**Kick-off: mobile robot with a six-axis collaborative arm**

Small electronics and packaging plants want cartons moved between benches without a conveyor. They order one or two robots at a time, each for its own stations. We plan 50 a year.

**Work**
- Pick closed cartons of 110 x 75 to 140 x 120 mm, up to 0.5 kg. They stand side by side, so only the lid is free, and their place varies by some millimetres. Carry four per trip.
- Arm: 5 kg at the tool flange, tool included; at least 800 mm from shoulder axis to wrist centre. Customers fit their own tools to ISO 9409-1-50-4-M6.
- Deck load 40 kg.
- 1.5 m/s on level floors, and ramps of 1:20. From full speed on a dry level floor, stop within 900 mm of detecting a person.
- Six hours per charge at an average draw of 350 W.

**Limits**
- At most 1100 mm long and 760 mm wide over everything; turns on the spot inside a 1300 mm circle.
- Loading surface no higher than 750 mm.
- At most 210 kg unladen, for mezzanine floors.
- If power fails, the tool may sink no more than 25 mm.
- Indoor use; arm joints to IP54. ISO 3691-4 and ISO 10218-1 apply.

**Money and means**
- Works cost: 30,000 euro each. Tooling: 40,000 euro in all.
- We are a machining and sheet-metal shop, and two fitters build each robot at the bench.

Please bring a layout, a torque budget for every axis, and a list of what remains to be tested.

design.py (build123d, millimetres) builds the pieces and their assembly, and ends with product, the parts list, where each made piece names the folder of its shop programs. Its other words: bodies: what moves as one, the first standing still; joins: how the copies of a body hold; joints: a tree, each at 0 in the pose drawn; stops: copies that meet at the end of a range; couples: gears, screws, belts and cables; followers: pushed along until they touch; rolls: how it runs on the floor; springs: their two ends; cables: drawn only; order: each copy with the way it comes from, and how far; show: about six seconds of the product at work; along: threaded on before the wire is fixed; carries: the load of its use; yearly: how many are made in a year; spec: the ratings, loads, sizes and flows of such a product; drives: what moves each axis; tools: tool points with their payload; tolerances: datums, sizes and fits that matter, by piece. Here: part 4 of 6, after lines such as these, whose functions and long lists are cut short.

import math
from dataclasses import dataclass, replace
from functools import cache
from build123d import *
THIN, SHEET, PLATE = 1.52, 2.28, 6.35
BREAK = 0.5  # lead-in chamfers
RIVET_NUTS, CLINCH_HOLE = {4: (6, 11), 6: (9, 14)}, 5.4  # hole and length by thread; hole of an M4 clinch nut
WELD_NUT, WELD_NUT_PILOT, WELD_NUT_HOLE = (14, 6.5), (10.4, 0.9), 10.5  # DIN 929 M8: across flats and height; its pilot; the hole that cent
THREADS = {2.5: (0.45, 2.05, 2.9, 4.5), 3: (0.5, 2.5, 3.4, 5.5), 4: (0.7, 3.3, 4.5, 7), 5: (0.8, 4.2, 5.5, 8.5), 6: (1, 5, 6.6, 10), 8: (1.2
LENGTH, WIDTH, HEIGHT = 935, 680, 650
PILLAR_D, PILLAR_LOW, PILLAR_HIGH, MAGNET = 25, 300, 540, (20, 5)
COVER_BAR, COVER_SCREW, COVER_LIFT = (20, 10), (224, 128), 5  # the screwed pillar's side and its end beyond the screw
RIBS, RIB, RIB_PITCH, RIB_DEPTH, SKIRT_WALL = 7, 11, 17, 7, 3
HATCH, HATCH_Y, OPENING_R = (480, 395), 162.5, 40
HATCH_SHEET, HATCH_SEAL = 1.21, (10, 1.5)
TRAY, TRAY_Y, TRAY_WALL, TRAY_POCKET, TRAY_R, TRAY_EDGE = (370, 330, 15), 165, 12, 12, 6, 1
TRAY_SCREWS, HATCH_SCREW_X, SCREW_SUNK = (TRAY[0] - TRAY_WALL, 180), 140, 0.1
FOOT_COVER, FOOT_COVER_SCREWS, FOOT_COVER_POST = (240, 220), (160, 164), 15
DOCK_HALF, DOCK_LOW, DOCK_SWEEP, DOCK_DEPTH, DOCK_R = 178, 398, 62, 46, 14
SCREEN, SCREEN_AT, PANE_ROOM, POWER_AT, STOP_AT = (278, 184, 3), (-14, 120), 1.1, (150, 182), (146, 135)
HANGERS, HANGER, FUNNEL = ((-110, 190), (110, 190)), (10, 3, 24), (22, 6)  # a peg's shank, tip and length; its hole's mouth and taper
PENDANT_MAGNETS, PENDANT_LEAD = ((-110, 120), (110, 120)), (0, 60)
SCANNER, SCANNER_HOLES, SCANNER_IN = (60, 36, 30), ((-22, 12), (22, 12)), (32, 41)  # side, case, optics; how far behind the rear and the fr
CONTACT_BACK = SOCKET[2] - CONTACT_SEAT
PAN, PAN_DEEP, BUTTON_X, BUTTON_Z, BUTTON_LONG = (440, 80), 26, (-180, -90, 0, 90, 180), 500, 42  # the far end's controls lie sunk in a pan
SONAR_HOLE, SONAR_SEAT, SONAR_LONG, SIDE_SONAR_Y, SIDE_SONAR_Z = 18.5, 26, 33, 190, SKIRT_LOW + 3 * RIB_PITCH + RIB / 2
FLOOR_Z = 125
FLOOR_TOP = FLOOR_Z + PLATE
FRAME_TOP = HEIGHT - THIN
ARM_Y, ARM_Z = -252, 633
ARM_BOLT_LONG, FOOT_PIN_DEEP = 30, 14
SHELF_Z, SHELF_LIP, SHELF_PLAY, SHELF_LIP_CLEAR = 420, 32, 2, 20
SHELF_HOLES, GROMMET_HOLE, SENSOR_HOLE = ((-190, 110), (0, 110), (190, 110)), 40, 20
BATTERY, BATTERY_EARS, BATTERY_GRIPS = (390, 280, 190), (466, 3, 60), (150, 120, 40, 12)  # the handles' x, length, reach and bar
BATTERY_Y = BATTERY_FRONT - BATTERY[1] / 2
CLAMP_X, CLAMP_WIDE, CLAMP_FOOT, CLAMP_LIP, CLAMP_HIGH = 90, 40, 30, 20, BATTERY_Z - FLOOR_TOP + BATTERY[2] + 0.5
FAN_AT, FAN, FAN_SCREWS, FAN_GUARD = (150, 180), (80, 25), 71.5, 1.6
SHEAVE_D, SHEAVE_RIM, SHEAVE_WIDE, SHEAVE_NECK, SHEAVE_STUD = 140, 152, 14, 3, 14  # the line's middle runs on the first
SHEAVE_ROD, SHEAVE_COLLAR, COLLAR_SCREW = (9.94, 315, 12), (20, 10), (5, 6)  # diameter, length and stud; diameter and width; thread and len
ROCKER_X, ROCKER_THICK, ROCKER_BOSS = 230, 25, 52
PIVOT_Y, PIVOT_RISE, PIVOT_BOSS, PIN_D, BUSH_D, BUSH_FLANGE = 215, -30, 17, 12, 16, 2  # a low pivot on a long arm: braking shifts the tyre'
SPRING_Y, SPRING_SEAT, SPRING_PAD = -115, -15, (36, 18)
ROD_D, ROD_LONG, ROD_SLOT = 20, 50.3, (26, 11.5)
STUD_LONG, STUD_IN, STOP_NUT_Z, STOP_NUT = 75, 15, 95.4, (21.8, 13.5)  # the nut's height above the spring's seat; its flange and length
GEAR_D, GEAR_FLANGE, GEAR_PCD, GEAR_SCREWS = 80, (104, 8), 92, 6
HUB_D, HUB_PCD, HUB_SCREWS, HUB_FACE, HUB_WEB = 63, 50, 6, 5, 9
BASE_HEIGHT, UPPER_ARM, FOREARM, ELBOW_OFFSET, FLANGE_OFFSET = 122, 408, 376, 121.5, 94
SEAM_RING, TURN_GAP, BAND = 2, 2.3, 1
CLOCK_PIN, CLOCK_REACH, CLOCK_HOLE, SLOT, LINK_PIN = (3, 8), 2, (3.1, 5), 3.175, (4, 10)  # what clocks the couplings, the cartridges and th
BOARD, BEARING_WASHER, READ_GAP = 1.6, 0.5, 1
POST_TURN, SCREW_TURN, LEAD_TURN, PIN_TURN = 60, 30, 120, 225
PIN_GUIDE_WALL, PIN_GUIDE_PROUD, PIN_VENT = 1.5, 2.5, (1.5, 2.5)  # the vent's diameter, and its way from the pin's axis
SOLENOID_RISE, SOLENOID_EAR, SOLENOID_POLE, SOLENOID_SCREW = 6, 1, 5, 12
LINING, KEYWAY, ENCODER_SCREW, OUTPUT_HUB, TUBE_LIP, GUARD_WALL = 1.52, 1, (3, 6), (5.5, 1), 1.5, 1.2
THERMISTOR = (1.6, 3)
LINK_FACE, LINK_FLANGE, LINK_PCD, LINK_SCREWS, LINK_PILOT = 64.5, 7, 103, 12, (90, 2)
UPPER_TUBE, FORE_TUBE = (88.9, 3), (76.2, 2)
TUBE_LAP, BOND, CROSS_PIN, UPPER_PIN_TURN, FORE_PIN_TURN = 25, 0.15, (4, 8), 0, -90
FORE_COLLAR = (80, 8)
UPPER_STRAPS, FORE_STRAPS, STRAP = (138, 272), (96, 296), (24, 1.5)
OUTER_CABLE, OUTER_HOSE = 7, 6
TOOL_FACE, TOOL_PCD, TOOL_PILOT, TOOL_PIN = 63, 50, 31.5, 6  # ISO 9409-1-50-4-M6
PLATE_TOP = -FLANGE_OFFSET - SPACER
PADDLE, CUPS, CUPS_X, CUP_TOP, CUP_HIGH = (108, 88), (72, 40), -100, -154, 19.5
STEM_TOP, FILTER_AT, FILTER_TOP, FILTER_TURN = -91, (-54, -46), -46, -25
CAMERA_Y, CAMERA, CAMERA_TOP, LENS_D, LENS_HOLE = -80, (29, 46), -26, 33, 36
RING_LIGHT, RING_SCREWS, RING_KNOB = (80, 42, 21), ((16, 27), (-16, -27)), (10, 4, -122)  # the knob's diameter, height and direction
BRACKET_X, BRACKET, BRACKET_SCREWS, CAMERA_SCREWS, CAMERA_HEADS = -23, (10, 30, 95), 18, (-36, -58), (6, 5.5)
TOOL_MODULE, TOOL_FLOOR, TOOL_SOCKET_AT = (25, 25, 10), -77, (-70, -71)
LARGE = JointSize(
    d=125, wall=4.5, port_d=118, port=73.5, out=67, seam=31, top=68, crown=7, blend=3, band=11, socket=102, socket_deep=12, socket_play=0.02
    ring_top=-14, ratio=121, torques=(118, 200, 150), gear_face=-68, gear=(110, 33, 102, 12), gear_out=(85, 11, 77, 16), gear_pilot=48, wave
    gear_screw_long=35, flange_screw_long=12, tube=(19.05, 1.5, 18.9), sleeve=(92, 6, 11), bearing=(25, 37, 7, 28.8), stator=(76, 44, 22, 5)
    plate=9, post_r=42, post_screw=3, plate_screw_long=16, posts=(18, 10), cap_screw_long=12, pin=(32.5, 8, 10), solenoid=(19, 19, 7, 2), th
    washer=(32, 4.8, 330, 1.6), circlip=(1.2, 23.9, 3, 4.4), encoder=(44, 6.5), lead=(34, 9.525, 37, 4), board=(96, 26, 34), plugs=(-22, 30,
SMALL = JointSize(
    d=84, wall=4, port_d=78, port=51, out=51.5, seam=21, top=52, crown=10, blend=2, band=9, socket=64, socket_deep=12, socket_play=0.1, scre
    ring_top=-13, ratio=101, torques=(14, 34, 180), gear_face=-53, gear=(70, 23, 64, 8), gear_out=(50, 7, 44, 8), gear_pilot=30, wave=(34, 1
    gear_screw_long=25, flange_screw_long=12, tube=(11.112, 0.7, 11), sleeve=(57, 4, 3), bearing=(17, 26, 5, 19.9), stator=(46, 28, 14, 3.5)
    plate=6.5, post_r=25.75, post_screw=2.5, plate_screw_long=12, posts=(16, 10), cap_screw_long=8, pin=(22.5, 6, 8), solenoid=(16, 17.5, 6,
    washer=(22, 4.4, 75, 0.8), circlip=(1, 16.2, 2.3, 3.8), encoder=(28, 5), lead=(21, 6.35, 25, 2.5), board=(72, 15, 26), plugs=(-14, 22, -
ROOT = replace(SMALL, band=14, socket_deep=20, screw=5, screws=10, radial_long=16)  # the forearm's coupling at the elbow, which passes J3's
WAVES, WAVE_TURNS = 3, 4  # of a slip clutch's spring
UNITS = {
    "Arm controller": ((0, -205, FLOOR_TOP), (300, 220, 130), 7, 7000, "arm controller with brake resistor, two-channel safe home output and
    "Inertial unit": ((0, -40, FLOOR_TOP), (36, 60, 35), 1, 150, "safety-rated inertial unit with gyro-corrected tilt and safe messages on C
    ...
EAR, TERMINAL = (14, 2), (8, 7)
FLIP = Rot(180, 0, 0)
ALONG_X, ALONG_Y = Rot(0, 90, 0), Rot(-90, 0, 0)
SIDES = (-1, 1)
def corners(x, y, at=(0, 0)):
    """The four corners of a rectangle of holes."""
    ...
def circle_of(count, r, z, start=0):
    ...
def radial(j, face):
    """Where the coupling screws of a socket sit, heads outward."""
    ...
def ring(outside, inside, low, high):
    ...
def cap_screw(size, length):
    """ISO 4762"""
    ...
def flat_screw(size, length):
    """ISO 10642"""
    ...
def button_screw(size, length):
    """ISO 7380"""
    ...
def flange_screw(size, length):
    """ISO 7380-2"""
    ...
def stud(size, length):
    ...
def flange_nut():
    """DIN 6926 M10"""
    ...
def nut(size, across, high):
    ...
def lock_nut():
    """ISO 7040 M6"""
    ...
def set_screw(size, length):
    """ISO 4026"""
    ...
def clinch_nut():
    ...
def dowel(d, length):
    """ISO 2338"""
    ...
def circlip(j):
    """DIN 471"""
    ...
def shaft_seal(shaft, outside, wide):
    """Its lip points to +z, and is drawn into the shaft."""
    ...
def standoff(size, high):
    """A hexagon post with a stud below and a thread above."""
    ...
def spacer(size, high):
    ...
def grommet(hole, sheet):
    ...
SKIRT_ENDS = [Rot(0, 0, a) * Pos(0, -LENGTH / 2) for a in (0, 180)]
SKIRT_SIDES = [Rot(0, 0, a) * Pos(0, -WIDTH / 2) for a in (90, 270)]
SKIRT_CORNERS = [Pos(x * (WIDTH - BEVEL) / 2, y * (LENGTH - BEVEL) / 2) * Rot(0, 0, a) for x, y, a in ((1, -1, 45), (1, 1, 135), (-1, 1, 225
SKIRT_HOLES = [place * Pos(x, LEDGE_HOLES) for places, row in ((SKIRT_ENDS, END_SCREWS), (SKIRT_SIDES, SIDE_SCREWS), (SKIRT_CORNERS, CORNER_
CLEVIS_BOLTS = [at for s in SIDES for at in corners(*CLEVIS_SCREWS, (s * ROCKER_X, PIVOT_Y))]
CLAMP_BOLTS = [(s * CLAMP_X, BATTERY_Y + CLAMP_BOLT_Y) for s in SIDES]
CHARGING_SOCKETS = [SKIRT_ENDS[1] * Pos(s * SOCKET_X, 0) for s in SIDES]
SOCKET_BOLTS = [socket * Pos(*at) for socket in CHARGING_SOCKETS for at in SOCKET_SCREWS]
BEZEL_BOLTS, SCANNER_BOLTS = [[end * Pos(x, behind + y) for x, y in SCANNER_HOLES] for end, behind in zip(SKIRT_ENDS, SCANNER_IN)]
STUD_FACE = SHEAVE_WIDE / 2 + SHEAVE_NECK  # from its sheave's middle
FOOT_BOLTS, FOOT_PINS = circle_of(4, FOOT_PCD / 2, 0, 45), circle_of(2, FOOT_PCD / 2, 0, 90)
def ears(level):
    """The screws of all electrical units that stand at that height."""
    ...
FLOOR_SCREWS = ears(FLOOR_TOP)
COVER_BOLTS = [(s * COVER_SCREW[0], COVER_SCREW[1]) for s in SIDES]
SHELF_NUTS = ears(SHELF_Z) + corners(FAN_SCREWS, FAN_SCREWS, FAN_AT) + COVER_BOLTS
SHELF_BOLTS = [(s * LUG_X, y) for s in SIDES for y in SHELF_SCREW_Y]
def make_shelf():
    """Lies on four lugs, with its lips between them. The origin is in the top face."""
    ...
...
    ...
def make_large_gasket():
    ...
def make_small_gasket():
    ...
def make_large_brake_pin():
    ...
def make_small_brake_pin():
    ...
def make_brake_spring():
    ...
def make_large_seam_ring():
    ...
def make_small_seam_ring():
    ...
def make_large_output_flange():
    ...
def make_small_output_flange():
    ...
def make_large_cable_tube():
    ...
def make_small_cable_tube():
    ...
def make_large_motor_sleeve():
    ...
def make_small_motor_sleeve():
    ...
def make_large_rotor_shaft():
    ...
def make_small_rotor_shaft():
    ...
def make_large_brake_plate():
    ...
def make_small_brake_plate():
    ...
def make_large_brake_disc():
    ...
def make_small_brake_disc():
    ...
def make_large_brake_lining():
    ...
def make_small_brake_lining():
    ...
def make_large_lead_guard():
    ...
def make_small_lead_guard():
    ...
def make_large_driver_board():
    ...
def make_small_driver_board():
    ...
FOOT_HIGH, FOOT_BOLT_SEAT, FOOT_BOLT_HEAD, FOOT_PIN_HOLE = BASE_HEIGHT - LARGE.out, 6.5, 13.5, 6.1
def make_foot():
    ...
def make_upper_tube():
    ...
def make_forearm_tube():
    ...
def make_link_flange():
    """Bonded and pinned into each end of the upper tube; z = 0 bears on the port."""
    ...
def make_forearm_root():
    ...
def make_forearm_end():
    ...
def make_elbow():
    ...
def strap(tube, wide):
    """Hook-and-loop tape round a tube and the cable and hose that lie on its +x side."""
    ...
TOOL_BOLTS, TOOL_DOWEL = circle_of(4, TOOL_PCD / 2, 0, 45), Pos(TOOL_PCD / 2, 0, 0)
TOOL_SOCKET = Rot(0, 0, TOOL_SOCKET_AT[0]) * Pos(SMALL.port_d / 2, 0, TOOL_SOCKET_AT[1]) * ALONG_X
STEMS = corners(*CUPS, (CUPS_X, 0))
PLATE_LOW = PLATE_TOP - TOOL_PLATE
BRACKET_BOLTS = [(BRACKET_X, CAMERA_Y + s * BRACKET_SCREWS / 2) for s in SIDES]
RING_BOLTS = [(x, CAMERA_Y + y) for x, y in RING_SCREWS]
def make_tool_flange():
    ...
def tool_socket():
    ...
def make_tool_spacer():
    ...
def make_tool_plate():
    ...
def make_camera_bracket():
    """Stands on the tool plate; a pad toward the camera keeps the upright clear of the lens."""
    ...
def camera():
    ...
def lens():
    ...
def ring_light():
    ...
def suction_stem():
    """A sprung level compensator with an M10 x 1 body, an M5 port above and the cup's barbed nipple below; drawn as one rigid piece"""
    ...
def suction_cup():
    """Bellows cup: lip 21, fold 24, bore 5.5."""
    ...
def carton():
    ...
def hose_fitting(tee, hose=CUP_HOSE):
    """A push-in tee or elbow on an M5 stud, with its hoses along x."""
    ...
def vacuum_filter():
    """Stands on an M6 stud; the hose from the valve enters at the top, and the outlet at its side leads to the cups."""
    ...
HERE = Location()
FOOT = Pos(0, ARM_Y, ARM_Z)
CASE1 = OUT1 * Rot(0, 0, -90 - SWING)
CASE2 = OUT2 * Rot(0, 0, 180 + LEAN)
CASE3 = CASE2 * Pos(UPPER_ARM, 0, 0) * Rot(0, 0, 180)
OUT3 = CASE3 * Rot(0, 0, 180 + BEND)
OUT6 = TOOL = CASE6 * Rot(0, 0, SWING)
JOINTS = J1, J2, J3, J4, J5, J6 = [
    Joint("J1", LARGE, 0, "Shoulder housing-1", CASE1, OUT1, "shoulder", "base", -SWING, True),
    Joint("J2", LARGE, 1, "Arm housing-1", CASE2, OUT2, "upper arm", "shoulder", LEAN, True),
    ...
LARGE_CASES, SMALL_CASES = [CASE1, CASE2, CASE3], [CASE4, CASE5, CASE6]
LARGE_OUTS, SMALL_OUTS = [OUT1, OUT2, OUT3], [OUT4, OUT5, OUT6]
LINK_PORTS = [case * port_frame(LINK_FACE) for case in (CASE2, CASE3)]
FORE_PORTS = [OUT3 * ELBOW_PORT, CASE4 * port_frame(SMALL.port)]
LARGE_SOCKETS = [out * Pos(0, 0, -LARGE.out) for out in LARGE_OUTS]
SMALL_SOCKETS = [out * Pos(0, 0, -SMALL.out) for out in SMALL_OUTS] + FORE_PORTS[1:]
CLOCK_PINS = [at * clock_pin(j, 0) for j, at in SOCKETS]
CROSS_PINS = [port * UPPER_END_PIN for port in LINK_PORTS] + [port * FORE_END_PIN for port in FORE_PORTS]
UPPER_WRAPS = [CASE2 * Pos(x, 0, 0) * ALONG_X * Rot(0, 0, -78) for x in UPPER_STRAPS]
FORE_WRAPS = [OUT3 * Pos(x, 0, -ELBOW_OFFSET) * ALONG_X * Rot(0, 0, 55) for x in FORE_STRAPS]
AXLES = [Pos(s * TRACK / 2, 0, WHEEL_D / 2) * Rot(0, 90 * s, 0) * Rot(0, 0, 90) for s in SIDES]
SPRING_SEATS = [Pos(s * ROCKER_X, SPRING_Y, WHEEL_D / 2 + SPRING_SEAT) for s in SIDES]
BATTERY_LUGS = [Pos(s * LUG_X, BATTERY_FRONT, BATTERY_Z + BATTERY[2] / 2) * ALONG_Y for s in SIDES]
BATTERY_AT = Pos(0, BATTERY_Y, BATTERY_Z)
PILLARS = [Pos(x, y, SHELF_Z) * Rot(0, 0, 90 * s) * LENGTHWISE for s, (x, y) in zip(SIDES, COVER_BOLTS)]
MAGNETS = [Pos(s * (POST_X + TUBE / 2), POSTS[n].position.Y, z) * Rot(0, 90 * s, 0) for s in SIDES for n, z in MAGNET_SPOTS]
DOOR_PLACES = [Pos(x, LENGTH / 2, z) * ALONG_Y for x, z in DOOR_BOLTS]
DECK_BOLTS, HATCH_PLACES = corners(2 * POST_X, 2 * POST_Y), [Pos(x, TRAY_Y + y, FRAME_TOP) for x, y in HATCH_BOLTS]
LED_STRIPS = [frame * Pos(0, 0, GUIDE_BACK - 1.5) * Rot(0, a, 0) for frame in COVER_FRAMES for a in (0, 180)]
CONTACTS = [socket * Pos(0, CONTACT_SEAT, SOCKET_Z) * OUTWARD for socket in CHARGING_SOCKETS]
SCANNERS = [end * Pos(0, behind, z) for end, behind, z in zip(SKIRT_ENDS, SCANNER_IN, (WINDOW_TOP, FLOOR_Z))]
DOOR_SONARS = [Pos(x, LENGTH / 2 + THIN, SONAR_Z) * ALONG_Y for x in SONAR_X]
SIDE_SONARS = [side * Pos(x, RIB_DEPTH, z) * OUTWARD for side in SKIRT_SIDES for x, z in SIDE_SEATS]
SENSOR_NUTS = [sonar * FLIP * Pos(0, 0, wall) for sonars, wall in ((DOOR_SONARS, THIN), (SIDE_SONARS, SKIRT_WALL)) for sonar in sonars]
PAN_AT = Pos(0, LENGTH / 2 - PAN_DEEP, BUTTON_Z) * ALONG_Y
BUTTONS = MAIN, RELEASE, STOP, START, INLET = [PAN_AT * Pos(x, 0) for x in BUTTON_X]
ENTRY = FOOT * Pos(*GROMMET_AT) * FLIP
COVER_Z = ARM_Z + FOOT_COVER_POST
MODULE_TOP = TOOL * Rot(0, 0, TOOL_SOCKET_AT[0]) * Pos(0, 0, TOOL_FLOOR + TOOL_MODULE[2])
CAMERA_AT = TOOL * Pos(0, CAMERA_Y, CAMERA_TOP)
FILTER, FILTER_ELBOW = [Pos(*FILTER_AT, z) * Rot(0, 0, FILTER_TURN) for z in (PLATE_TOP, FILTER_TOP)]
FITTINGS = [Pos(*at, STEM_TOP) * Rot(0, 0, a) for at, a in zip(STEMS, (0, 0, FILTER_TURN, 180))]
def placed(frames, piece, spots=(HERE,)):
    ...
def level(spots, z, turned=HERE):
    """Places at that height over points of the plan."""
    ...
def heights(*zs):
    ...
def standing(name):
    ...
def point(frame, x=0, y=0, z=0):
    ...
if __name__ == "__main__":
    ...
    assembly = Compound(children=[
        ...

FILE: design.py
        *placed([Pos(s * ROCKER_X, PIVOT_Y, FLOOR_Z) for s in SIDES], make_clevis()),  # Clevis
        *placed([Pos(s * ROCKER_X, PIVOT_Y, FLOOR_Z) * PIVOT_LOCK for s in SIDES], set_screw(5, PIVOT_LOCK_LONG)),  # Pivot screw
        *placed(level(CLEVIS_BOLTS, FLOOR_TOP), cap_screw(6, 16)),  # Clevis screw
        *placed(SPRING_SEATS, make_spring_rod()),  # Spring rod
        *placed(SPRING_SEATS, make_wheel_spring()),  # Wheel spring
        *placed(SPRING_SEATS, cap_screw(8, 30), [Pos(0, 0, -SPRING_PAD[1]) * FLIP]),  # Rod screw
        *placed(SPRING_SEATS, stud(10, STUD_LONG), heights(ROD_LONG - STUD_IN + STUD_LONG)),  # Stop stud
        *placed(SPRING_SEATS, flange_nut(), heights(STOP_NUT_Z)),  # Stop nut
        *placed(AXLES, wheel_drive()),  # Wheel drive
        *placed(AXLES, wheel_drive_output()),  # Wheel drive output
        *placed(AXLES, cap_screw(5, 20), circle_of(GEAR_SCREWS, GEAR_PCD / 2, GEAR_FACE + GEAR_FLANGE[1])),  # Drive screw
        *placed(AXLES, make_wheel_hub()),  # Wheel hub
        *placed(AXLES, tyre()),  # Tyre
        *placed(AXLES, cap_screw(6, 16), circle_of(HUB_SCREWS, HUB_PCD / 2, HUB_FACE + HUB_WEB)),  # Hub screw
        SKIRT_ENDS[0] * make_rear_skirt(),  # Rear skirt-1
        SKIRT_ENDS[1] * make_front_skirt(),  # Front skirt-1
        *placed(SKIRT_SIDES, make_side_skirt()),  # Side skirt
        *placed(SKIRT_CORNERS, make_corner_skirt()),  # Corner skirt
        *placed(level(SKIRT_HOLES, FLOOR_TOP + SKIRT_WALL), button_screw(5, 8)),  # Skirt screw
        HERE * safety_edge(),  # Safety edge-1
        HERE * front_bumper(),  # Front bumper-1
        *placed(CHARGING_SOCKETS, make_charging_socket()),  # Charging socket
        *placed(level(SOCKET_BOLTS, FLOOR_TOP), button_screw(5, 20)),  # Socket screw
        *placed(CONTACTS, make_charging_contact()),  # Charging contact
        *placed(CONTACTS, ring(22, 6.6, 0, 2), [FLIP * Pos(0, 0, CONTACT_BACK)]),  # Contact washer
        *placed(CONTACTS, cap_screw(6, 10), [FLIP * Pos(0, 0, CONTACT_BACK + 2)]),  # Contact screw
        SKIRT_ENDS[0] * make_scanner_bezel(),  # Scanner bezel-1
        *placed(SCANNERS, scanner()),  # Laser scanner
        *placed(level(BEZEL_BOLTS, FLOOR_TOP), cap_screw(4, 30)),  # Bezel screw

        *placed(level(SCANNER_BOLTS, FLOOR_TOP), cap_screw(4, 12)),  # Scanner screw
        BATTERY_AT * battery(),  # Battery-1
        *placed(BATTERY_LUGS, flange_screw(6, 12), heights(BATTERY_EARS[1])),  # Battery screw
        *placed([Pos(s * CLAMP_X, BATTERY_Y, FLOOR_TOP) for s in SIDES], make_battery_clamp()),  # Battery clamp
        *placed(level(CLAMP_BOLTS, FLOOR_TOP + SHEET), button_screw(5, 8)),  # Clamp screw
        Pos(0, 0, SHELF_Z) * make_shelf(),  # Shelf-1
        *placed(level(SHELF_BOLTS, SHELF_Z), flange_screw(6, 12)),  # Shelf screw
        *placed(level(SHELF_NUTS, SHELF_Z - SHEET, FLIP), clinch_nut()),  # Shelf unit nut
        *placed(level(SHELF_HOLES, SHELF_Z), grommet(GROMMET_HOLE, SHEET)),  # Shelf grommet
        standing("Arm controller"),  # Arm controller-1
        standing("Inertial unit"),  # Inertial unit-1
        standing("Standby battery"),  # Standby battery-1
        standing("Computer"),  # Computer-1
        standing("Vehicle controller"),  # Vehicle controller-1
        standing("Network switch"),  # Network switch-1
        standing("Safety controller"),  # Safety controller-1
        standing("Brake relay"),  # Brake relay-1
        standing("Left wheel driver"),  # Left wheel driver-1
        standing("Right wheel driver"),  # Right wheel driver-1
        standing("Fuse block"),  # Fuse block-1
        standing("Drive fuse block"),  # Drive fuse block-1
        standing("Converter 24 V"),  # Converter 24 V-1
        standing("Converter 12 V"),  # Converter 12 V-1
        standing("First contactor"),  # First contactor-1
        standing("Second contactor"),  # Second contactor-1
        standing("Charge contactor"),  # Charge contactor-1
        standing("Vacuum pump"),  # Vacuum pump-1
        standing("Vacuum valve"),  # Vacuum valve-1
        standing("Sounder"),  # Sounder-1
        *placed(level(FLOOR_SCREWS, FLOOR_TOP + EAR[1]), cap_screw(4, 8)),  # Floor unit screw
        *placed(level(ears(SHELF_Z), SHELF_Z + EAR[1]), cap_screw(4, 8)),  # Shelf unit screw
        Pos(*FAN_AT, SHELF_Z) * fan(),  # Fan-1
        Pos(*FAN_AT, SHELF_Z + FAN[1]) * fan_guard(),  # Fan guard-1
        *placed(level(corners(FAN_SCREWS, FAN_SCREWS, FAN_AT), SHELF_Z + FAN[1] + FAN_GUARD), cap_screw(4, 35)),  # Fan screw
        *placed(COVER_FRAMES, make_side_cover()),  # Side cover
        *placed(COVER_FRAMES, make_left_light_guide()),  # Left light guide
        *placed(COVER_FRAMES, make_right_light_guide()),  # Right light guide
        *placed(LED_STRIPS, led_strip()),  # LED strip
        *placed(PILLARS, make_cover_pillar()),  # Cover pillar
        *placed(level(COVER_BOLTS, SHELF_Z + COVER_BAR[0]), flange_screw(4, 25)),  # Cover screw
        *placed(SKIRT_SIDES[::-1], make_cover_rail()),  # Cover rail
        *placed(MAGNETS, make_magnet_pillar()),  # Magnet pillar
        *placed(MAGNETS, knob(MAGNET[0], 0, MAGNET[1], 0.2)),  # Cover magnet
        HERE * make_hood(),  # Hood-1
        *placed(level(DECK_BOLTS, HEIGHT), button_screw(6, 16)),  # Deck screw
        Pos(0, LENGTH / 2 + THIN, 0) * Rot(90, 0, 0) * make_service_door(),  # Service door-1
        *placed(DOOR_PLACES, clinch_nut(), [Pos(0, 0, -THIN) * FLIP]),  # Door nut
        *placed(DOOR_PLACES, button_screw(4, 6), heights(THIN)),  # Door screw
        *placed(DOOR_SONARS + SIDE_SONARS, panel_device(18, 25, 3, SONAR_LONG)),  # Ultrasonic sensor
        *placed(SENSOR_NUTS, nut(18, 24, 4)),  # Sensor nut
        PAN_AT * make_control_pan(),  # Control pan-1
        MAIN * panel_device(22, 34, 20, BUTTON_LONG),  # Main switch-1
        RELEASE * key_switch(),  # Release switch-1
        STOP * panel_device(22, 40, PAN_DEEP, BUTTON_LONG),  # Stop button-1
        START * panel_device(22, 24, 6, BUTTON_LONG),  # Start button-1
        INLET * charging_inlet(),  # Charging inlet-1
        *placed(BUTTONS, nut(22, 27, 4), [FLIP * Pos(0, 0, THIN)]),  # Button nut
        DOCK * make_pendant_dock(),  # Pendant dock-1
        *placed([DOCK], hanger_peg(), level(HANGERS, -DOCK_DEPTH)),  # Hanger peg
        *placed([DOCK], button_screw(5, 8), level(HANGERS, -DOCK_DEPTH - THIN, FLIP)),  # Peg screw
        DOCK * Pos(*PENDANT_LEAD, -DOCK_DEPTH - THIN) * FLIP * grommet(GROMMET_HOLE, THIN),  # Dock grommet-1
        DOCK * pendant(),  # Pendant-1
        DOCK * Pos(*SCREEN_AT, -1) * pendant_screen(),  # Pendant screen-1
        *placed([DOCK], knob(MAGNET[0], 0, MAGNET[1], 0.2), level(PENDANT_MAGNETS, -DOCK_DEPTH)),  # Pendant magnet
        DOCK * Pos(*POWER_AT) * knob(17, 0, 3, 1.5),  # Pendant power button-1
        DOCK * Pos(*STOP_AT) * knob(34, 0, 10, 3),  # Pendant stop collar-1
        DOCK * Pos(*STOP_AT) * knob(32, 10, 26, 5),  # Pendant stop button-1
        Pos(0, HATCH_Y, FRAME_TOP) * make_hatch(),  # Hatch-1
        Pos(0, HATCH_Y, FRAME_TOP + HATCH_SHEET) * make_hatch_seal(),  # Hatch seal-1
        Pos(0, TRAY_Y, FRAME_TOP + HATCH_SHEET) * make_tray(),  # Tray-1
        *placed(level(corners(*TRAY_SCREWS, (0, TRAY_Y)), FRAME_TOP, FLIP), button_screw(4, 10)),  # Tray screw
        *placed(HATCH_PLACES, flat_screw(4, 30), heights(HATCH_SHEET + TRAY[2] - SCREW_SUNK)),  # Hatch screw
        *placed([FOOT], standoff(4, FOOT_COVER_POST), level(corners(*FOOT_COVER_SCREWS), 0)),  # Foot cover post
        Pos(0, ARM_Y, COVER_Z) * make_foot_cover(),  # Foot cover-1
        *placed(level(corners(*FOOT_COVER_SCREWS, (0, ARM_Y)), COVER_Z + THIN), button_screw(4, 8)),  # Foot cover screw
        ENTRY * make_deck_grommet(),  # Deck grommet-1
        ENTRY * Pos(0, 0, ENTRY_GROOVE[0]) * circlip(LARGE),  # Deck circlip-1
        FOOT * make_foot(),  # Foot-1
        *placed([FOOT], cap_screw(8, 25), level(FOOT_BOLTS, FOOT_BOLT_SEAT)),  # Foot bolt
        *placed([FOOT], dowel(6, 24), level(FOOT_PINS, -FOOT_PIN_DEEP)),  # Foot pin
        CASE1 * make_shoulder_housing(),  # Shoulder housing-1
        *placed([CASE2, CASE3], make_arm_housing()),  # Arm housing
        *placed(SMALL_CASES, make_wrist_housing()),  # Wrist housing
        *placed(LINK_PORTS, make_link_flange()),  # Link flange
        *placed(LINK_PORTS, cap_screw(4, LINK_SCREW_LONG), link_screws(LINK_SCREW_SEAT)),  # Link screw
        LINK_PORTS[0] * Pos(0, 0, LINK_FLANGE) * make_upper_tube(),  # Upper tube-1
        OUT3 * make_elbow(),  # Elbow-1
        FORE_PORTS[0] * make_forearm_root(),  # Forearm root-1
        FORE_PORTS[1] * make_forearm_end(),  # Forearm end-1
        *placed(FORE_PORTS[:1], flat_screw(ROOT.screw, ROOT.radial_long), radial(ROOT, 0)),  # Root coupling screw
        FORE_PORTS[0] * band(ROOT),  # Root band-1
        *placed(CLOCK_PINS, dowel(*CLOCK_PIN), [FLIP]),  # Socket pin
        *placed([joint.case * cartridge_pin(joint.size, joint.size.shoulder) for joint in JOINTS], dowel(*CLOCK_PIN), heights(-CLOCK_PIN[1] / 2)),  # Cartridge pin
        *placed([joint.case * thermistor_place(joint.size) for joint in JOINTS], knob(THERMISTOR[0], 0, THERMISTOR[1], 0.5)),  # Winding thermistor
        *placed([joint.case * pin_place(joint.size, -joint.size.guide_deep) for joint in JOINTS], make_brake_spring()),  # Brake spring
        *placed(LINK_PORTS, dowel(*LINK_PIN), [LINK_PIN_AT * Pos(0, 0, -LINK_PIN_DEEP)]),  # Link pin
        *placed(CROSS_PINS, dowel(*CROSS_PIN), [Pos(0, 0, -SCREW_SUNK) * FLIP]),  # Cross pin
        FORE_PORTS[0] * Pos(0, 0, FORE_COLLAR[1]) * make_forearm_tube(),  # Forearm tube-1
        *placed(UPPER_WRAPS, strap(UPPER_TUBE, STRAP[0])),  # Upper arm strap
        FORE_WRAPS[0] * strap(FORE_TUBE, STRAP[0]),  # Forearm strap-1
        FORE_WRAPS[1] * strap(FORE_TUBE, 5),  # Forearm tie-1
        *placed(LARGE_CASES, make_large_cap()),  # Large cap
        *placed(LARGE_CASES, make_large_gasket(), [seam_plane(LARGE).location]),  # Large gasket
        *placed(LARGE_CASES, flat_screw(LARGE.post_screw, LARGE.cap_screw_long), posts(LARGE, LARGE.top - SCREW_SUNK)),  # Large cap screw
        *placed(LARGE_CASES, make_large_motor_sleeve()),  # Large motor sleeve
        *placed(LARGE_CASES, stator(LARGE)),  # Large stator
        *placed(LARGE_CASES, rotor(LARGE)),  # Large rotor
        *placed(LARGE_CASES, make_large_rotor_shaft()),  # Large rotor shaft
        *placed(LARGE_CASES, inner_ring(LARGE), heights(LARGE.bearing_z, LARGE.sleeve[2])),  # Large bearing inner ring
        *placed(LARGE_CASES, outer_ring(LARGE), heights(LARGE.bearing_z, LARGE.sleeve[2])),  # Large bearing outer ring
        *placed(LARGE_CASES, make_large_brake_plate()),  # Large brake plate
        *placed(LARGE_CASES, bearing_washer(LARGE), heights(LARGE.sleeve[2] + LARGE.bearing[2])),  # Large bearing washer
        *placed(LARGE_CASES, make_large_lead_guard(), [Rot(0, 0, LEAD_TURN) * Pos(0, 0, LARGE.plate_top)]),  # Large lead guard
        *placed(LARGE_CASES, cap_screw(LARGE.post_screw, LARGE.plate_screw_long), plate_screws(LARGE, LARGE.plate_top)),  # Large plate screw
        *placed(LARGE_CASES, gear_fixed(LARGE)),  # Large flexspline
        *placed(LARGE_CASES, wave_generator(LARGE)),  # Large wave generator
        *placed(LARGE_OUTS, gear_output(LARGE)),  # Large circular spline
        *placed(LARGE_OUTS, shaft_seal(LARGE.seat, LARGE.seal[0], LARGE.seal[2]), heights(LARGE.gear_face + BREAK)),  # Large front seal
        *placed(LARGE_CASES, shaft_seal(LARGE.bearing[0], *LARGE.seal[1:]), [Pos(0, 0, LARGE.pilot_z + LARGE.seal[2]) * FLIP]),  # Large rear seal
        *placed(LARGE_CASES, cap_screw(LARGE.screw, LARGE.gear_screw_long), level(gear_screws(LARGE, 0), LARGE.gear_face + LARGE.gear_out[1], FLIP)),  # Large gear screw
        *placed(LARGE_OUTS, o_ring(LARGE), heights(LARGE.gear_face + 0.4 * LARGE.o_ring[1])),  # Large O-ring
        *placed(LARGE_OUTS, make_large_output_flange()),  # Large output flange
        *placed(LARGE_OUTS, cap_screw(LARGE.screw, LARGE.flange_screw_long), flange_screws(LARGE)),  # Large flange screw
        *placed(LARGE_OUTS, make_large_cable_tube()),  # Large cable tube
        *placed(LARGE_OUTS, make_large_seam_ring(), heights(-LARGE.out)),  # Large seam ring
        *placed(LARGE_SOCKETS, flat_screw(LARGE.screw, LARGE.radial_long), radial(LARGE, 0)),  # Large coupling screw
        *placed(LARGE_SOCKETS, band(LARGE)),  # Large band
        *placed(LARGE_CASES, pin_guide(LARGE), [pin_place(LARGE, -LARGE.guide_deep)]),  # Large pin guide
        *placed(LARGE_CASES, make_large_brake_pin(), [pin_place(LARGE, PIN_GUIDE_PROUD)]),  # Large brake pin
        *placed(LARGE_CASES, solenoid(LARGE), [pin_place(LARGE, SOLENOID_RISE)]),  # Large brake solenoid
        *placed(LARGE_CASES, brake_plunger(LARGE), [pin_place(LARGE, SOLENOID_RISE)]),  # Large brake plunger
        *placed(LARGE_CASES, spacer(LARGE.post_screw, SOLENOID_RISE), solenoid_screws(LARGE, 0)),  # Large solenoid spacer
        *placed(LARGE_CASES, cap_screw(LARGE.post_screw, SOLENOID_SCREW), solenoid_screws(LARGE, SOLENOID_RISE + SOLENOID_EAR)),  # Large solenoid screw
        *placed(LARGE_CASES, make_large_brake_disc(), heights(LARGE.disc_z)),  # Large brake disc
        *placed(LARGE_CASES, make_large_brake_lining(), heights(*LARGE.linings)),  # Large brake lining
        *placed(LARGE_CASES, wave_washer(LARGE), [Pos(0, 0, LARGE.circlips[1]) * FLIP]),  # Large wave washer
        *placed(LARGE_CASES, circlip(LARGE), heights(*LARGE.circlips)),  # Large circlip
        *placed(LARGE_CASES, motor_encoder(LARGE), heights(LARGE.encoder_z)),  # Large motor encoder
        *placed(LARGE_CASES, standoff(LARGE.post_screw, LARGE.posts[0]), posts(LARGE, LARGE.plate_top)),  # Large long post
        *placed(LARGE_CASES, encoder_reader(LARGE), heights(LARGE.reader_z)),  # Large encoder reader
        *placed(LARGE_CASES, output_encoder(LARGE), heights(LARGE.absolute_z)),  # Large output encoder
        *placed(LARGE_CASES, set_screw(*ENCODER_SCREW), [hub * spot for hub, spot in zip(heights(LARGE.encoder_z, LARGE.absolute_z), encoder_screws(LARGE))]),  # Large encoder screw
        *placed(LARGE_CASES, standoff(LARGE.post_screw, LARGE.posts[1]), posts(LARGE, LARGE.reader_z + BOARD) + posts(LARGE, LARGE.board_z + BOARD)),  # Large short post
        *placed(LARGE_CASES, make_large_driver_board(), heights(LARGE.board_z)),  # Large driver board
        *placed(SMALL_CASES, make_small_cap()),  # Small cap
        *placed(SMALL_CASES, make_small_gasket(), [seam_plane(SMALL).location]),  # Small gasket
        *placed(SMALL_CASES, flat_screw(SMALL.post_screw, SMALL.cap_screw_long), posts(SMALL, SMALL.top - SCREW_SUNK)),  # Small cap screw
        *placed(SMALL_CASES, make_small_motor_sleeve()),  # Small motor sleeve
        *placed(SMALL_CASES, stator(SMALL)),  # Small stator
        *placed(SMALL_CASES, rotor(SMALL)),  # Small rotor
        *placed(SMALL_CASES, make_small_rotor_shaft()),  # Small rotor shaft
        *placed(SMALL_CASES, inner_ring(SMALL), heights(SMALL.bearing_z, SMALL.sleeve[2])),  # Small bearing inner ring
        *placed(SMALL_CASES, outer_ring(SMALL), heights(SMALL.bearing_z, SMALL.sleeve[2])),  # Small bearing outer ring
        *placed(SMALL_CASES, make_small_brake_plate()),  # Small brake plate
        *placed(SMALL_CASES, bearing_washer(SMALL), heights(SMALL.sleeve[2] + SMALL.bearing[2])),  # Small bearing washer
        *placed(SMALL_CASES, make_small_lead_guard(), [Rot(0, 0, LEAD_TURN) * Pos(0, 0, SMALL.plate_top)]),  # Small lead guard
        *placed(SMALL_CASES, cap_screw(SMALL.post_screw, SMALL.plate_screw_long), plate_screws(SMALL, SMALL.plate_top)),  # Small plate screw
        *placed(SMALL_CASES, gear_fixed(SMALL)),  # Small flexspline
        *placed(SMALL_CASES, wave_generator(SMALL)),  # Small wave generator
        *placed(SMALL_OUTS, gear_output(SMALL)),  # Small circular spline
        *placed(SMALL_OUTS, shaft_seal(SMALL.seat, SMALL.seal[0], SMALL.seal[2]), heights(SMALL.gear_face + BREAK)),  # Small front seal
        *placed(SMALL_CASES, shaft_seal(SMALL.bearing[0], *SMALL.seal[1:]), [Pos(0, 0, SMALL.pilot_z + SMALL.seal[2]) * FLIP]),  # Small rear seal
        *placed(SMALL_CASES, cap_screw(SMALL.screw, SMALL.gear_screw_long), level(gear_screws(SMALL, 0), SMALL.gear_face + SMALL.gear_out[1], FLIP)),  # Small gear screw
        *placed(SMALL_OUTS, o_ring(SMALL), heights(SMALL.gear_face + 0.4 * SMALL.o_ring[1])),  # Small O-ring
        *placed(SMALL_OUTS, make_small_output_flange()),  # Small output flange
        *placed(SMALL_OUTS, cap_screw(SMALL.screw, SMALL.flange_screw_long), flange_screws(SMALL)),  # Small flange screw
        *placed(SMALL_OUTS, make_small_cable_tube()),  # Small cable tube
        *placed(SMALL_OUTS, make_small_seam_ring(), heights(-SMALL.out)),  # Small seam ring
        *placed(SMALL_SOCKETS, flat_screw(SMALL.screw, SMALL.radial_long), radial(SMALL, 0)),  # Small coupling screw
        *placed(SMALL_SOCKETS, band(SMALL)),  # Small band
        *placed(SMALL_CASES, pin_guide(SMALL), [pin_place(SMALL, -SMALL.guide_deep)]),  # Small pin guide
        *placed(SMALL_CASES, make_small_brake_pin(), [pin_place(SMALL, PIN_GUIDE_PROUD)]),  # Small brake pin
        *placed(SMALL_CASES, solenoid(SMALL), [pin_place(SMALL, SOLENOID_RISE)]),  # Small brake solenoid
        *placed(SMALL_CASES, brake_plunger(SMALL), [pin_place(SMALL, SOLENOID_RISE)]),  # Small brake plunger
        *placed(SMALL_CASES, spacer(SMALL.post_screw, SOLENOID_RISE), solenoid_screws(SMALL, 0)),  # Small solenoid spacer
        *placed(SMALL_CASES, cap_screw(SMALL.post_screw, SOLENOID_SCREW), solenoid_screws(SMALL, SOLENOID_RISE + SOLENOID_EAR)),  # Small solenoid screw
        *placed(SMALL_CASES, make_small_brake_disc(), heights(SMALL.disc_z)),  # Small brake disc
        *placed(SMALL_CASES, make_small_brake_lining(), heights(*SMALL.linings)),  # Small brake lining
        *placed(SMALL_CASES, wave_washer(SMALL), [Pos(0, 0, SMALL.circlips[1]) * FLIP]),  # Small wave washer
        *placed(SMALL_CASES, circlip(SMALL), heights(*SMALL.circlips)),  # Small circlip
        *placed(SMALL_CASES, motor_encoder(SMALL), heights(SMALL.encoder_z)),  # Small motor encoder
        *placed(SMALL_CASES, standoff(SMALL.post_screw, SMALL.posts[0]), posts(SMALL, SMALL.plate_top)),  # Small long post
        *placed(SMALL_CASES, encoder_reader(SMALL), heights(SMALL.reader_z)),  # Small encoder reader
        *placed(SMALL_CASES, output_encoder(SMALL), heights(SMALL.absolute_z)),  # Small output encoder
        *placed(SMALL_CASES, set_screw(*ENCODER_SCREW), [hub * spot for hub, spot in zip(heights(SMALL.encoder_z, SMALL.absolute_z), encoder_screws(SMALL))]),  # Small encoder screw
        *placed(SMALL_CASES, standoff(SMALL.post_screw, SMALL.posts[1]), posts(SMALL, SMALL.reader_z + BOARD) + posts(SMALL, SMALL.board_z + BOARD)),  # Small short post
        *placed(SMALL_CASES, make_small_driver_board(), heights(SMALL.board_z)),  # Small driver board
        TOOL * make_tool_flange(),  # Tool flange-1
        TOOL * TOOL_SOCKET * tool_socket(),  # Tool socket-1
        MODULE_TOP * slab(*TOOL_MODULE),  # Tool module-1
        TOOL * TOOL_DOWEL * Pos(0, 0, -FLANGE_OFFSET - 7) * dowel(TOOL_PIN, 14),  # Tool pin-1
        TOOL * Pos(0, 0, -FLANGE_OFFSET) * make_tool_spacer(),  # Tool spacer-1
        TOOL * Pos(0, 0, PLATE_LOW) * make_tool_plate(),  # Tool plate-1
        *placed([TOOL], cap_screw(6, 40), level(TOOL_BOLTS, PLATE_LOW, FLIP)),  # Tool screw
        TOOL * Pos(BRACKET_X, CAMERA_Y, PLATE_TOP) * make_camera_bracket(),  # Camera bracket-1
        *placed([TOOL], flat_screw(4, 12), level(BRACKET_BOLTS, PLATE_LOW + SCREW_SUNK, FLIP)),  # Bracket screw
        CAMERA_AT * camera(),  # Camera-1
        *placed([TOOL], cap_screw(3, 12), [Pos(BRACKET_X + 0.5, CAMERA_Y, z) * Rot(0, -90, 0) for z in CAMERA_SCREWS]),  # Camera screw
        CAMERA_AT * Pos(0, 0, -CAMERA[1]) * lens(),  # Lens-1
        TOOL * Pos(0, CAMERA_Y, PLATE_LOW) * ring_light(),  # Ring light-1
        TOOL * Pos(0, CAMERA_Y, PLATE_LOW - RING_LIGHT[2] / 2) * Rot(0, 0, RING_KNOB[2]) * ALONG_X * knob(RING_KNOB[0], RING_LIGHT[0] / 2, RING_LIGHT[0] / 2 + RING_KNOB[1], 1),  # Ring light knob-1
        *placed([TOOL], cap_screw(3, 10), level(RING_BOLTS, PLATE_TOP)),  # Ring light screw
        *placed([TOOL], suction_stem(), level(STEMS, 0)),  # Suction stem
        *placed([TOOL], nut(10, 16, 5), level(STEMS, PLATE_LOW, FLIP)),  # Lower stem nut
        *placed([TOOL], nut(10, 16, 5), level(STEMS, PLATE_TOP)),  # Upper stem nut
        *placed([TOOL], suction_cup(), level(STEMS, CUP_TOP)),  # Suction cup
        TOOL * FILTER * vacuum_filter(),  # Vacuum filter-1
        *placed([TOOL], hose_fitting(True), FITTINGS[:3]),  # Hose tee
        TOOL * FITTINGS[3] * hose_fitting(False),  # Hose elbow-1
        TOOL * FILTER_ELBOW * hose_fitting(False, OUTER_HOSE),  # Filter elbow-1
        TOOL * Pos(*FILTER_AT, PLATE_LOW) * FLIP * lock_nut(),  # Filter nut-1
        TOOL * Pos(CUPS_X, 0, CUP_TOP - CUP_HIGH) * carton(),  # Carton-1
    ])

# ---------------------------------------------------------------- pieces

GREY, ORANGE, BLACK = "#9a9d9c paint", "#f0702e paint", "#2b2a29 paint"
ALU, STEEL, CASTING = "aluminium 6061-T6", "mild steel S235", "aluminium A356"


def made(material, finish, *names):
    return {name: {"folder": name.lower().replace(" ", "_"), "material": material, "finish": finish} for name in names}


def bought(what, grams, finish, material="steel", **more):
    return {"bought": what, "grams": grams, "finish": finish, "material": material, **more}


def threads(size, spots, deep, male=False, pitch=None):
    """Threads that run from each place along its -z."""
    return [{"male": male, "d": size, "pitch": pitch or THREADS[size][0], "from": point(spot), "to": point(spot, z=-deep)} for spot in spots]


def post(size, high):
    return bought(f"hexagon standoff M{size} x {high}, male-female", round(0.012 * size**2 * (high + 5), 1), "brass", "brass",
                  threads=threads(size, [HERE], 2 * size, True) + threads(size, heights(high), 2.2 * size))

def coupling_pieces(kind, j):
    return {f"{kind} coupling screw": {"bought": f"ISO10642 M{j.screw}x{j.radial_long}"},
            f"{kind} band": bought(f"flat sealing ring {j.band} wide, 4% under size for a seat of {j.port_d - 2 * BAND}", round(j.port_d * j.band / 280, 1), "#9a9d9c rubber", "rubber EPDM")}


def joint_pieces(kind, j, gear, motor, bearing, gear_grams, motor_grams):
    of = lambda *names: [f"{kind} {name}" for name in names]
    brake = f"tubular push solenoid {j.solenoid[0]} x {j.solenoid[1]} with flange and cone pole, 12 V 3 W, 48 V at 6% duty"
    hub_threads = [thread for spot, bore in zip(encoder_screws(j), (j.tail, j.tube[2]))
                   for thread in threads(ENCODER_SCREW[0], [spot * Pos(0, 0, j.encoder[0] / 2 + spot.position.X)], (j.encoder[0] - bore) / 2)]
    return {
        **made("PC-ABS", "#f0702e plastic", *of("cap")), **made("ASA", "black plastic", *of("lead guard")), **made("foam", "light grey rubber", *of("gasket")), **made("tool steel O1", "steel", *of("brake pin")),
        **made("PTFE", "#c8cac8 plastic", *of("seam ring")), **made(ALU, "aluminium", *of("motor sleeve", "brake plate")), **made("aluminium 7075-T6", "aluminium", *of("output flange")),
        **made("stainless steel 304", "stainless steel", *of("cable tube")), **made("spring steel", "blackened steel", *of("brake disc")), **made("phosphor bronze", "bronze", *of("brake lining")),
        **made("steel C45", "steel", *of("rotor shaft")), **made("FR4", "green", *of("driver board")),
        **dict(zip(of("flexspline", "circular spline", "wave generator"), (
            bought(gear, gear_grams[0], "steel"),
            bought(gear, gear_grams[1], "steel", threads=threads(j.screw, level(circle_of(j.gear_out[3], j.gear_out[2] / 2, 0), j.gear_face, FLIP), 9)),
            bought(gear, gear_grams[2], "steel")))),
        f"{kind} stator": bought(motor, motor_grams[0], "copper"), f"{kind} rotor": bought(motor, motor_grams[1], "blackened steel"),
        f"{kind} bearing inner ring": {"bought": bearing}, f"{kind} bearing outer ring": {"bought": bearing},
        f"{kind} bearing washer": bought(f"gapped wave washer for preloading a bearing, clinging in a bore of {j.bearing[1]}", 0.4, "blackened steel", "spring steel", flexible=True),
        **{f"{kind} {end} seal": bought(f"rotary shaft seal {shaft} x {outside} x {j.seal[2]}, FKM", round(outside * j.seal[2] / 45, 1), "#4a241c rubber", "rubber FKM")
           for end, shaft, outside in (("front", j.seat, j.seal[0]), ("rear", j.bearing[0], j.seal[1]))},
        f"{kind} circlip": bought(f"circlip DIN 471, {j.bearing[0]} x {j.circlip[0]}", round(j.bearing[0] ** 2 / 320, 1), "blackened steel", "spring steel", flexible=True),
        f"{kind} O-ring": {"bought": f"ORING {j.o_ring[0]}x{j.o_ring[1]}"},
        f"{kind} brake solenoid": bought(brake, round(j.solenoid[0] ** 2 * j.solenoid[1] / 220), "zinc steel"), f"{kind} brake plunger": bought(brake, round(j.solenoid[2] ** 2 / 15, 1), "steel"),
        f"{kind} pin guide": bought(f"solid bronze bush {j.pin[1]} x {j.guide_d:g} x {j.pin[2]}", round(j.guide_d * j.pin[2] / 29, 1), "bronze", "bronze"),
        f"{kind} solenoid spacer": bought(f"spacer sleeve for M{j.post_screw}, {SOLENOID_RISE} long", round(j.post_screw**2 / 11, 1), "nickel", "brass"),
        f"{kind} solenoid screw": {"bought": f"ISO4762 M{j.post_screw}x{SOLENOID_SCREW}"},
        f"{kind} wave washer": bought(f"nested wave spring {j.bearing[0]} x {j.washer[0]}, {WAVE_TURNS} turns of {j.washer[3] / WAVE_TURNS} with {WAVES} waves, {j.washer[1]} high when free, {j.washer[2]} N as fitted",
                                      round(j.washer[0] ** 2 * j.washer[3] / 450, 1), "blackened steel", "spring steel", flexible=True),
        f"{kind} motor encoder": bought(f"magnet ring on set-screw hub for incremental encoder, bore {j.bearing[0]}", j.encoder[0] / 2, "blackened steel", threads=hub_threads[:1]),
        f"{kind} output encoder": bought(f"magnet ring on set-screw hub for absolute encoder, bore {j.tube[2]}", j.encoder[0] / 2, "blackened steel", threads=hub_threads[1:]),
        f"{kind} encoder screw": {"bought": "ISO4026 M%dx%d" % ENCODER_SCREW},
        f"{kind} encoder reader": bought("two-sided magnetic encoder read head board, 3.3 V 0.3 W", j.encoder[0] / 4, "green plastic", "FR4"),
        f"{kind} long post": post(j.post_screw, j.posts[0]), f"{kind} short post": post(j.post_screw, j.posts[1]),
        f"{kind} cap screw": {"bought": f"ISO10642 M{j.post_screw}x{j.cap_screw_long}", "finish": ORANGE},
        f"{kind} plate screw": {"bought": f"ISO4762 M{j.post_screw}x{j.plate_screw_long}"},
        f"{kind} gear screw": {"bought": f"ISO4762 M{j.screw}x{j.gear_screw_long}"},
        f"{kind} flange screw": {"bought": f"ISO4762 M{j.screw}x{j.flange_screw_long}"},
        **coupling_pieces(kind, j),
    }


STANDARD = {
    "Arm plate bolt": f"ISO4762 M8x{ARM_BOLT_LONG}", "Caster screw": "ISO4762 M8x20", "Pivot pin": "ISO2338 12x55", "Pivot screw": f"ISO4026 M5x{PIVOT_LOCK_LONG}", "Clevis screw": "ISO4762 M6x16",
    "Rod screw": "ISO4762 M8x30", "Stop stud": f"ROD M10x{STUD_LONG}", "Drive screw": "ISO4762 M5x20", "Hub screw": "ISO4762 M6x16", "Skirt screw": "ISO7380 M5x8", "Socket screw": "ISO7380 M5x20",
    "Contact screw": "ISO4762 M6x10", "Scanner screw": "ISO4762 M4x12", "Clamp screw": "ISO7380 M5x8", "Bezel screw": "ISO4762 M4x30", "Floor unit screw": "ISO4762 M4x8",
    "Shelf unit screw": "ISO4762 M4x8", "Fan screw": "ISO4762 M4x35", "Peg screw": "ISO7380 M5x8", "Tray screw": "ISO7380 M4x10", "Foot cover screw": "ISO7380 M4x8",
    "Foot bolt": "ISO4762 M8x25", "Foot pin": "ISO2338 6x24", "Link screw": "ISO4762 M4x10", "Tool pin": "ISO2338 6x14", "Tool screw": "ISO4762 M6x40", "Bracket screw": "ISO10642 M4x12",
    "Camera screw": "ISO4762 M3x12", "Ring light screw": "ISO4762 M3x10", "Lower stem nut": "ISO4035 M10x1", "Upper stem nut": "ISO4035 M10x1", "Filter nut": "ISO7040 M6",
    "Collar screw": "ISO4026 M%dx%d" % COLLAR_SCREW, "Line clamp screw": "ISO4762 M6x35",
    "Shelf unit nut": "CLINCH M4", "Door nut": "CLINCH M4", "Cover magnet": "MAGNET %dx%d" % MAGNET, "Pendant magnet": "MAGNET %dx%d" % MAGNET,
}
CASTER = "swivel castor, polyurethane wheel 100 x 32, 125 high, 150 kg"
WHEEL_DRIVE = "servo gear motor 48 V 400 W with two-output safety encoder and power-off brake 24 V, planetary 15:1, flange output"
SHEAVE = f"cable sheave {SHEAVE_RIM} x {SHEAVE_WIDE} on a ball-bearing stud M8"
TEACH_PENDANT = "teach pendant, 12 inch touch screen with stop button, 24 V 15 W"
VISION_LIGHT = "machine vision ring light 80, white, 24 V 5 W"
HOOK_AND_LOOP = "hook-and-loop cable strap"
BUTTON_THREAD = threads(22, [HERE], 14, True, 1)

PIECES = {
    **made(STEEL, "dark grey paint", "Base plate", "Post", "Top rail", "Cross rail", "Floor rail", "Battery runner", "Frame lug", "Clamp lug", "Arm bearer", "Backing bar", "Backing gusset"),
    **made("steel DC01", BLACK, "Hood", "Pendant dock", "Control pan", "Service door"), **made("steel DC01", "#4a4c52 paint", "Hatch"), **made("steel DC01", "zinc steel", "Shelf", "Battery clamp"),
    **made("aluminium 6063-T6", "#28282a paint", "Rear skirt", "Front skirt", "Side skirt", "Corner skirt"), **made("ABS", "black plastic", "Cover rail"),
    **made("ABS", "#6c7178 paint", "Side cover"), **made("ABS", "black plastic", "Cover pillar", "Magnet pillar"), **made("acrylic", "#ffb585 plastic", "Left light guide", "Right light guide"),
    **made("acetal (POM)", "black plastic", "Scanner bezel", "Charging socket", "Deck grommet"), **made("acetal (POM)", "#34363c plastic", "Tray"), **made("copper", "nickel", "Charging contact"),
    **made("rubber EPDM", "white rubber", "Hatch seal"), **made("aluminium 5052-H32", BLACK, "Foot cover"), **made("brass C360", "brass", "Sheave weight"),
    **made(ALU, "aluminium", "Arm plate", "Rocker", "Clevis", "Wheel hub", "Foot", "Link flange", "Upper tube", "Forearm root", "Forearm end", "Forearm tube", "Tool flange", "Tool spacer", "Tool plate", "Camera bracket"),
    **made("steel C45", "zinc steel", "Spring rod"), **made("spring steel", "blackened steel", "Wheel spring", "Brake spring"),
    **made(CASTING, GREY, "Shoulder housing", "Arm housing", "Wrist housing", "Elbow"),
    **joint_pieces("Large", LARGE, f"strain wave reducer size 25, ratio {LARGE.ratio}, hollow, with crossed roller bearing", "frameless brushless motor 76 x 32, 48 V 500 W, 1.3 N m, 3 N m peak",
                   "BEARING 6805", (680, 610, 160), (560, 130)),
    **joint_pieces("Small", SMALL, f"strain wave reducer size 14, ratio {SMALL.ratio}, hollow, with crossed roller bearing", "frameless brushless motor 46 x 21, 48 V 100 W, 0.25 N m, 0.6 N m peak",
                   "BEARING 6803", (230, 145, 35), (120, 28)),
    **coupling_pieces("Root", ROOT), **made("steel DC01", "zinc steel", "Rope guard"),
    **{name: {"bought": "ISO2338 %dx%d" % size} for name, size in (("Socket pin", CLOCK_PIN), ("Cartridge pin", CLOCK_PIN), ("Link pin", LINK_PIN), ("Cross pin", CROSS_PIN))},
    **{name: {"bought": size} for name, size in STANDARD.items()},
    **{name: bought(what, grams, "dark grey paint", "aluminium") for name, (*_, grams, what) in UNITS.items()},
    **{name: {"bought": size, "finish": "blackened steel"} for name, size in (("Deck screw", "ISO7380 M6x16"), ("Door screw", "ISO7380 M4x6"), ("Hatch screw", "ISO10642 M4x30"))},
    **{name: bought(f"knurled rivet nut M{size}, flush head", grams, "zinc steel", threads=threads(size, heights(-5), RIVET_NUTS[size][1] - 5))
       for name, size, grams in (("Hatch nut", 4, 1.2), ("Deck nut", 6, 3.6))},
    **{name: bought(f"flanged button head screw ISO 7380-2, M{size} x {long}", grams, "zinc steel", threads=threads(size, [HERE], long, True))
       for name, size, long, grams in (("Shelf screw", 6, 12, 4.5), ("Battery screw", 6, 12, 4.5), ("Cover screw", 4, 25, 2.8))},
    "Stop nut": bought("flanged lock nut DIN 6926 M10", 13, "zinc steel", threads=threads(10, heights(STOP_NUT[1]), STOP_NUT[1])),
    "Caster nut": bought("weld nut DIN 929 M8", 6, "steel", threads=threads(8, heights(WELD_NUT[1]), WELD_NUT[1])),
    "Hood pin": bought("slotted spring pin ISO 8752, 6 x 24", 3.3, "blackened steel", "spring steel"),
    "Fan guard": bought("wire finger guard for a fan of 80", 14, "chrome"),
    "Safety edge": bought("two-channel pressure-sensitive safety edge 11 x 10, with corners and two leads, self-adhesive", 240, "#28282a rubber", "rubber EPDM"),
    "Front bumper": bought("two-channel foam safety bumper 28 x 30, 3 to switch and 22 of overtravel, with corners and lead, self-adhesive", 350, "#28282a rubber", "foam"),
    "Sheave": bought(SHEAVE, 120, "white plastic", "PA6"), "Sheave stud": bought(SHEAVE, 20, "zinc steel", threads=threads(8, heights(STUD_FACE + SHEAVE_STUD), SHEAVE_STUD, True)),
    "Sheave rod": bought(f"ground guide rod 10 x {SHEAVE_ROD[1]} with stud M8", 195, "chrome", threads=threads(8, heights(SHEAVE_ROD[2]), SHEAVE_ROD[2], True)),
    "Sheave collar": bought("set collar DIN 705 A, 10 x %d x %d" % SHEAVE_COLLAR, 17, "blackened steel", threads=threads(COLLAR_SCREW[0], [COLLAR_LOCK * Pos(0, 0, -1)], 5)),
    "Line clamp": bought(f"twin clamp DIN 3015-3 with cover plate, for {OUTER_CABLE} and {OUTER_HOSE}", 35, "green plastic", "PP"),
    "Deck circlip": bought("circlip DIN 471, 25 x 1.2", 2, "blackened steel", "spring steel", flexible=True),
    "Sensor grommet": bought("grommet 20 for 6 plate", 3, "black rubber", "rubber"),
    "Winding thermistor": bought("NTC thermistor 10k, epoxy bead on leads", 0.02, "black plastic", "PC"),
    "Floor grommet": bought("grommet 40 for 6 plate", 8, "black rubber", "rubber"),
    "Shelf grommet": bought("grommet 40 for 2.3 sheet", 5, "black rubber", "rubber"),
    "Dock grommet": bought("grommet 40 for 1.5 sheet", 5, "black rubber", "rubber"),
    "Caster plate": bought(CASTER, 380, "zinc steel"), "Caster fork": bought(CASTER, 400, "zinc steel"), "Caster wheel": bought(CASTER, 350, "dark grey rubber", "polyurethane"),
    "Pivot bush": bought("flanged sintered bronze bush 12 x 16 x 14", 12, "bronze", "bronze"),
    "Contact washer": bought("washer ISO 7094, 6.6 x 22 x 2", 6, "zinc steel"),
    "Wheel drive": bought(WHEEL_DRIVE, 4300, "black paint"),
    "Wheel drive output": bought(WHEEL_DRIVE, 650, "steel", threads=threads(6, circle_of(HUB_SCREWS, HUB_PCD / 2, HUB_FACE), 10)),
    "Tyre": bought("press-on tyre 150 x 50 x 124, polyurethane on a steel band", 700, "#a8581e rubber", "polyurethane"),
    "Laser scanner": bought("safety laser scanner, 24 V 4 W, with two-channel outputs and switched fields", 250, "black plastic", "PC", threads=threads(4, level(SCANNER_HOLES, 0), 10)),
    "Battery": bought("LiFePO4 battery module 48 V 50 Ah with handles, front plugs, BMS, fuse, thermistor and isolating contactor", 27000, "#27446e paint"),
    "Fan": bought("fan 80 x 25, 24 V 2 W", 85, "black plastic", "PBT-GF30"),
    "LED strip": bought("side-bending LED strip, amber, 24 V 4 W", 18, "white plastic", "PET"),
    "Ultrasonic sensor": bought("ultrasonic sensor M18, 24 V 1 W", 35, "black plastic", "PBT-GF30", threads=threads(18, [HERE], 14, True, 1)),
    "Sensor nut": bought("panel nut M18 x 1", 4, "black plastic", "PA6", threads=threads(18, heights(4), 4, pitch=1)),
    "Main switch": bought("battery main switch 48 V 100 A, 22 mm", 90, "black plastic", "PA6", threads=BUTTON_THREAD),
    "Stop button": bought("emergency stop button, three opening contacts, 22 mm", 60, "red plastic", "PA6", threads=BUTTON_THREAD),
    "Release switch": bought("key switch, one closing and one opening contact, 22 mm", 60, "black plastic", "PA6", threads=BUTTON_THREAD),
    "Charging inlet": bought("touch-safe panel socket 60 V 15 A, two poles and a pilot contact, 22 mm", 40, "black plastic", "PA6", threads=BUTTON_THREAD),
    "Start button": bought("lit push button 24 V, 22 mm", 35, "green plastic", "PA6", threads=BUTTON_THREAD),
    "Button nut": bought("panel nut M22 x 1", 4, "black plastic", "PA6", threads=threads(22, heights(4), 4, pitch=1)),
    "Hanger peg": bought("taper-nosed locating pin 10 x 24, tapped M5", 10, "stainless steel", "stainless steel 304", threads=threads(5, [FLIP], 9)),
    "Pendant": bought(TEACH_PENDANT, 1350, "#cfd3d2 plastic", "ABS"), "Pendant screen": bought(TEACH_PENDANT, 190, "#56b4e6 plastic", "glass"),
    "Pendant power button": bought(TEACH_PENDANT, 5, "white plastic", "PC"), "Pendant stop collar": bought(TEACH_PENDANT, 15, "#f0a030 plastic", "PA6"),
    "Pendant stop button": bought(TEACH_PENDANT, 15, "#d8402e plastic", "PA6"),
    "Foot cover post": post(4, FOOT_COVER_POST),
    "Upper arm strap": bought(HOOK_AND_LOOP, 8, "black fabric", "fabric"), "Forearm strap": bought(HOOK_AND_LOOP + ", short", 7, "black fabric", "fabric"),
    "Forearm tie": bought(HOOK_AND_LOOP + ", narrow", 2, "black fabric", "fabric"),
    "Tool socket": bought("M8 panel socket, 8 poles", 6, "nickel", "brass", threads=threads(8, [HERE], 8, True, 1)),
    "Tool module": bought("potted I/O module on CAN, with converter 48 V to 24 V 0.8 A", 16, "black plastic", "PBT-GF30"),
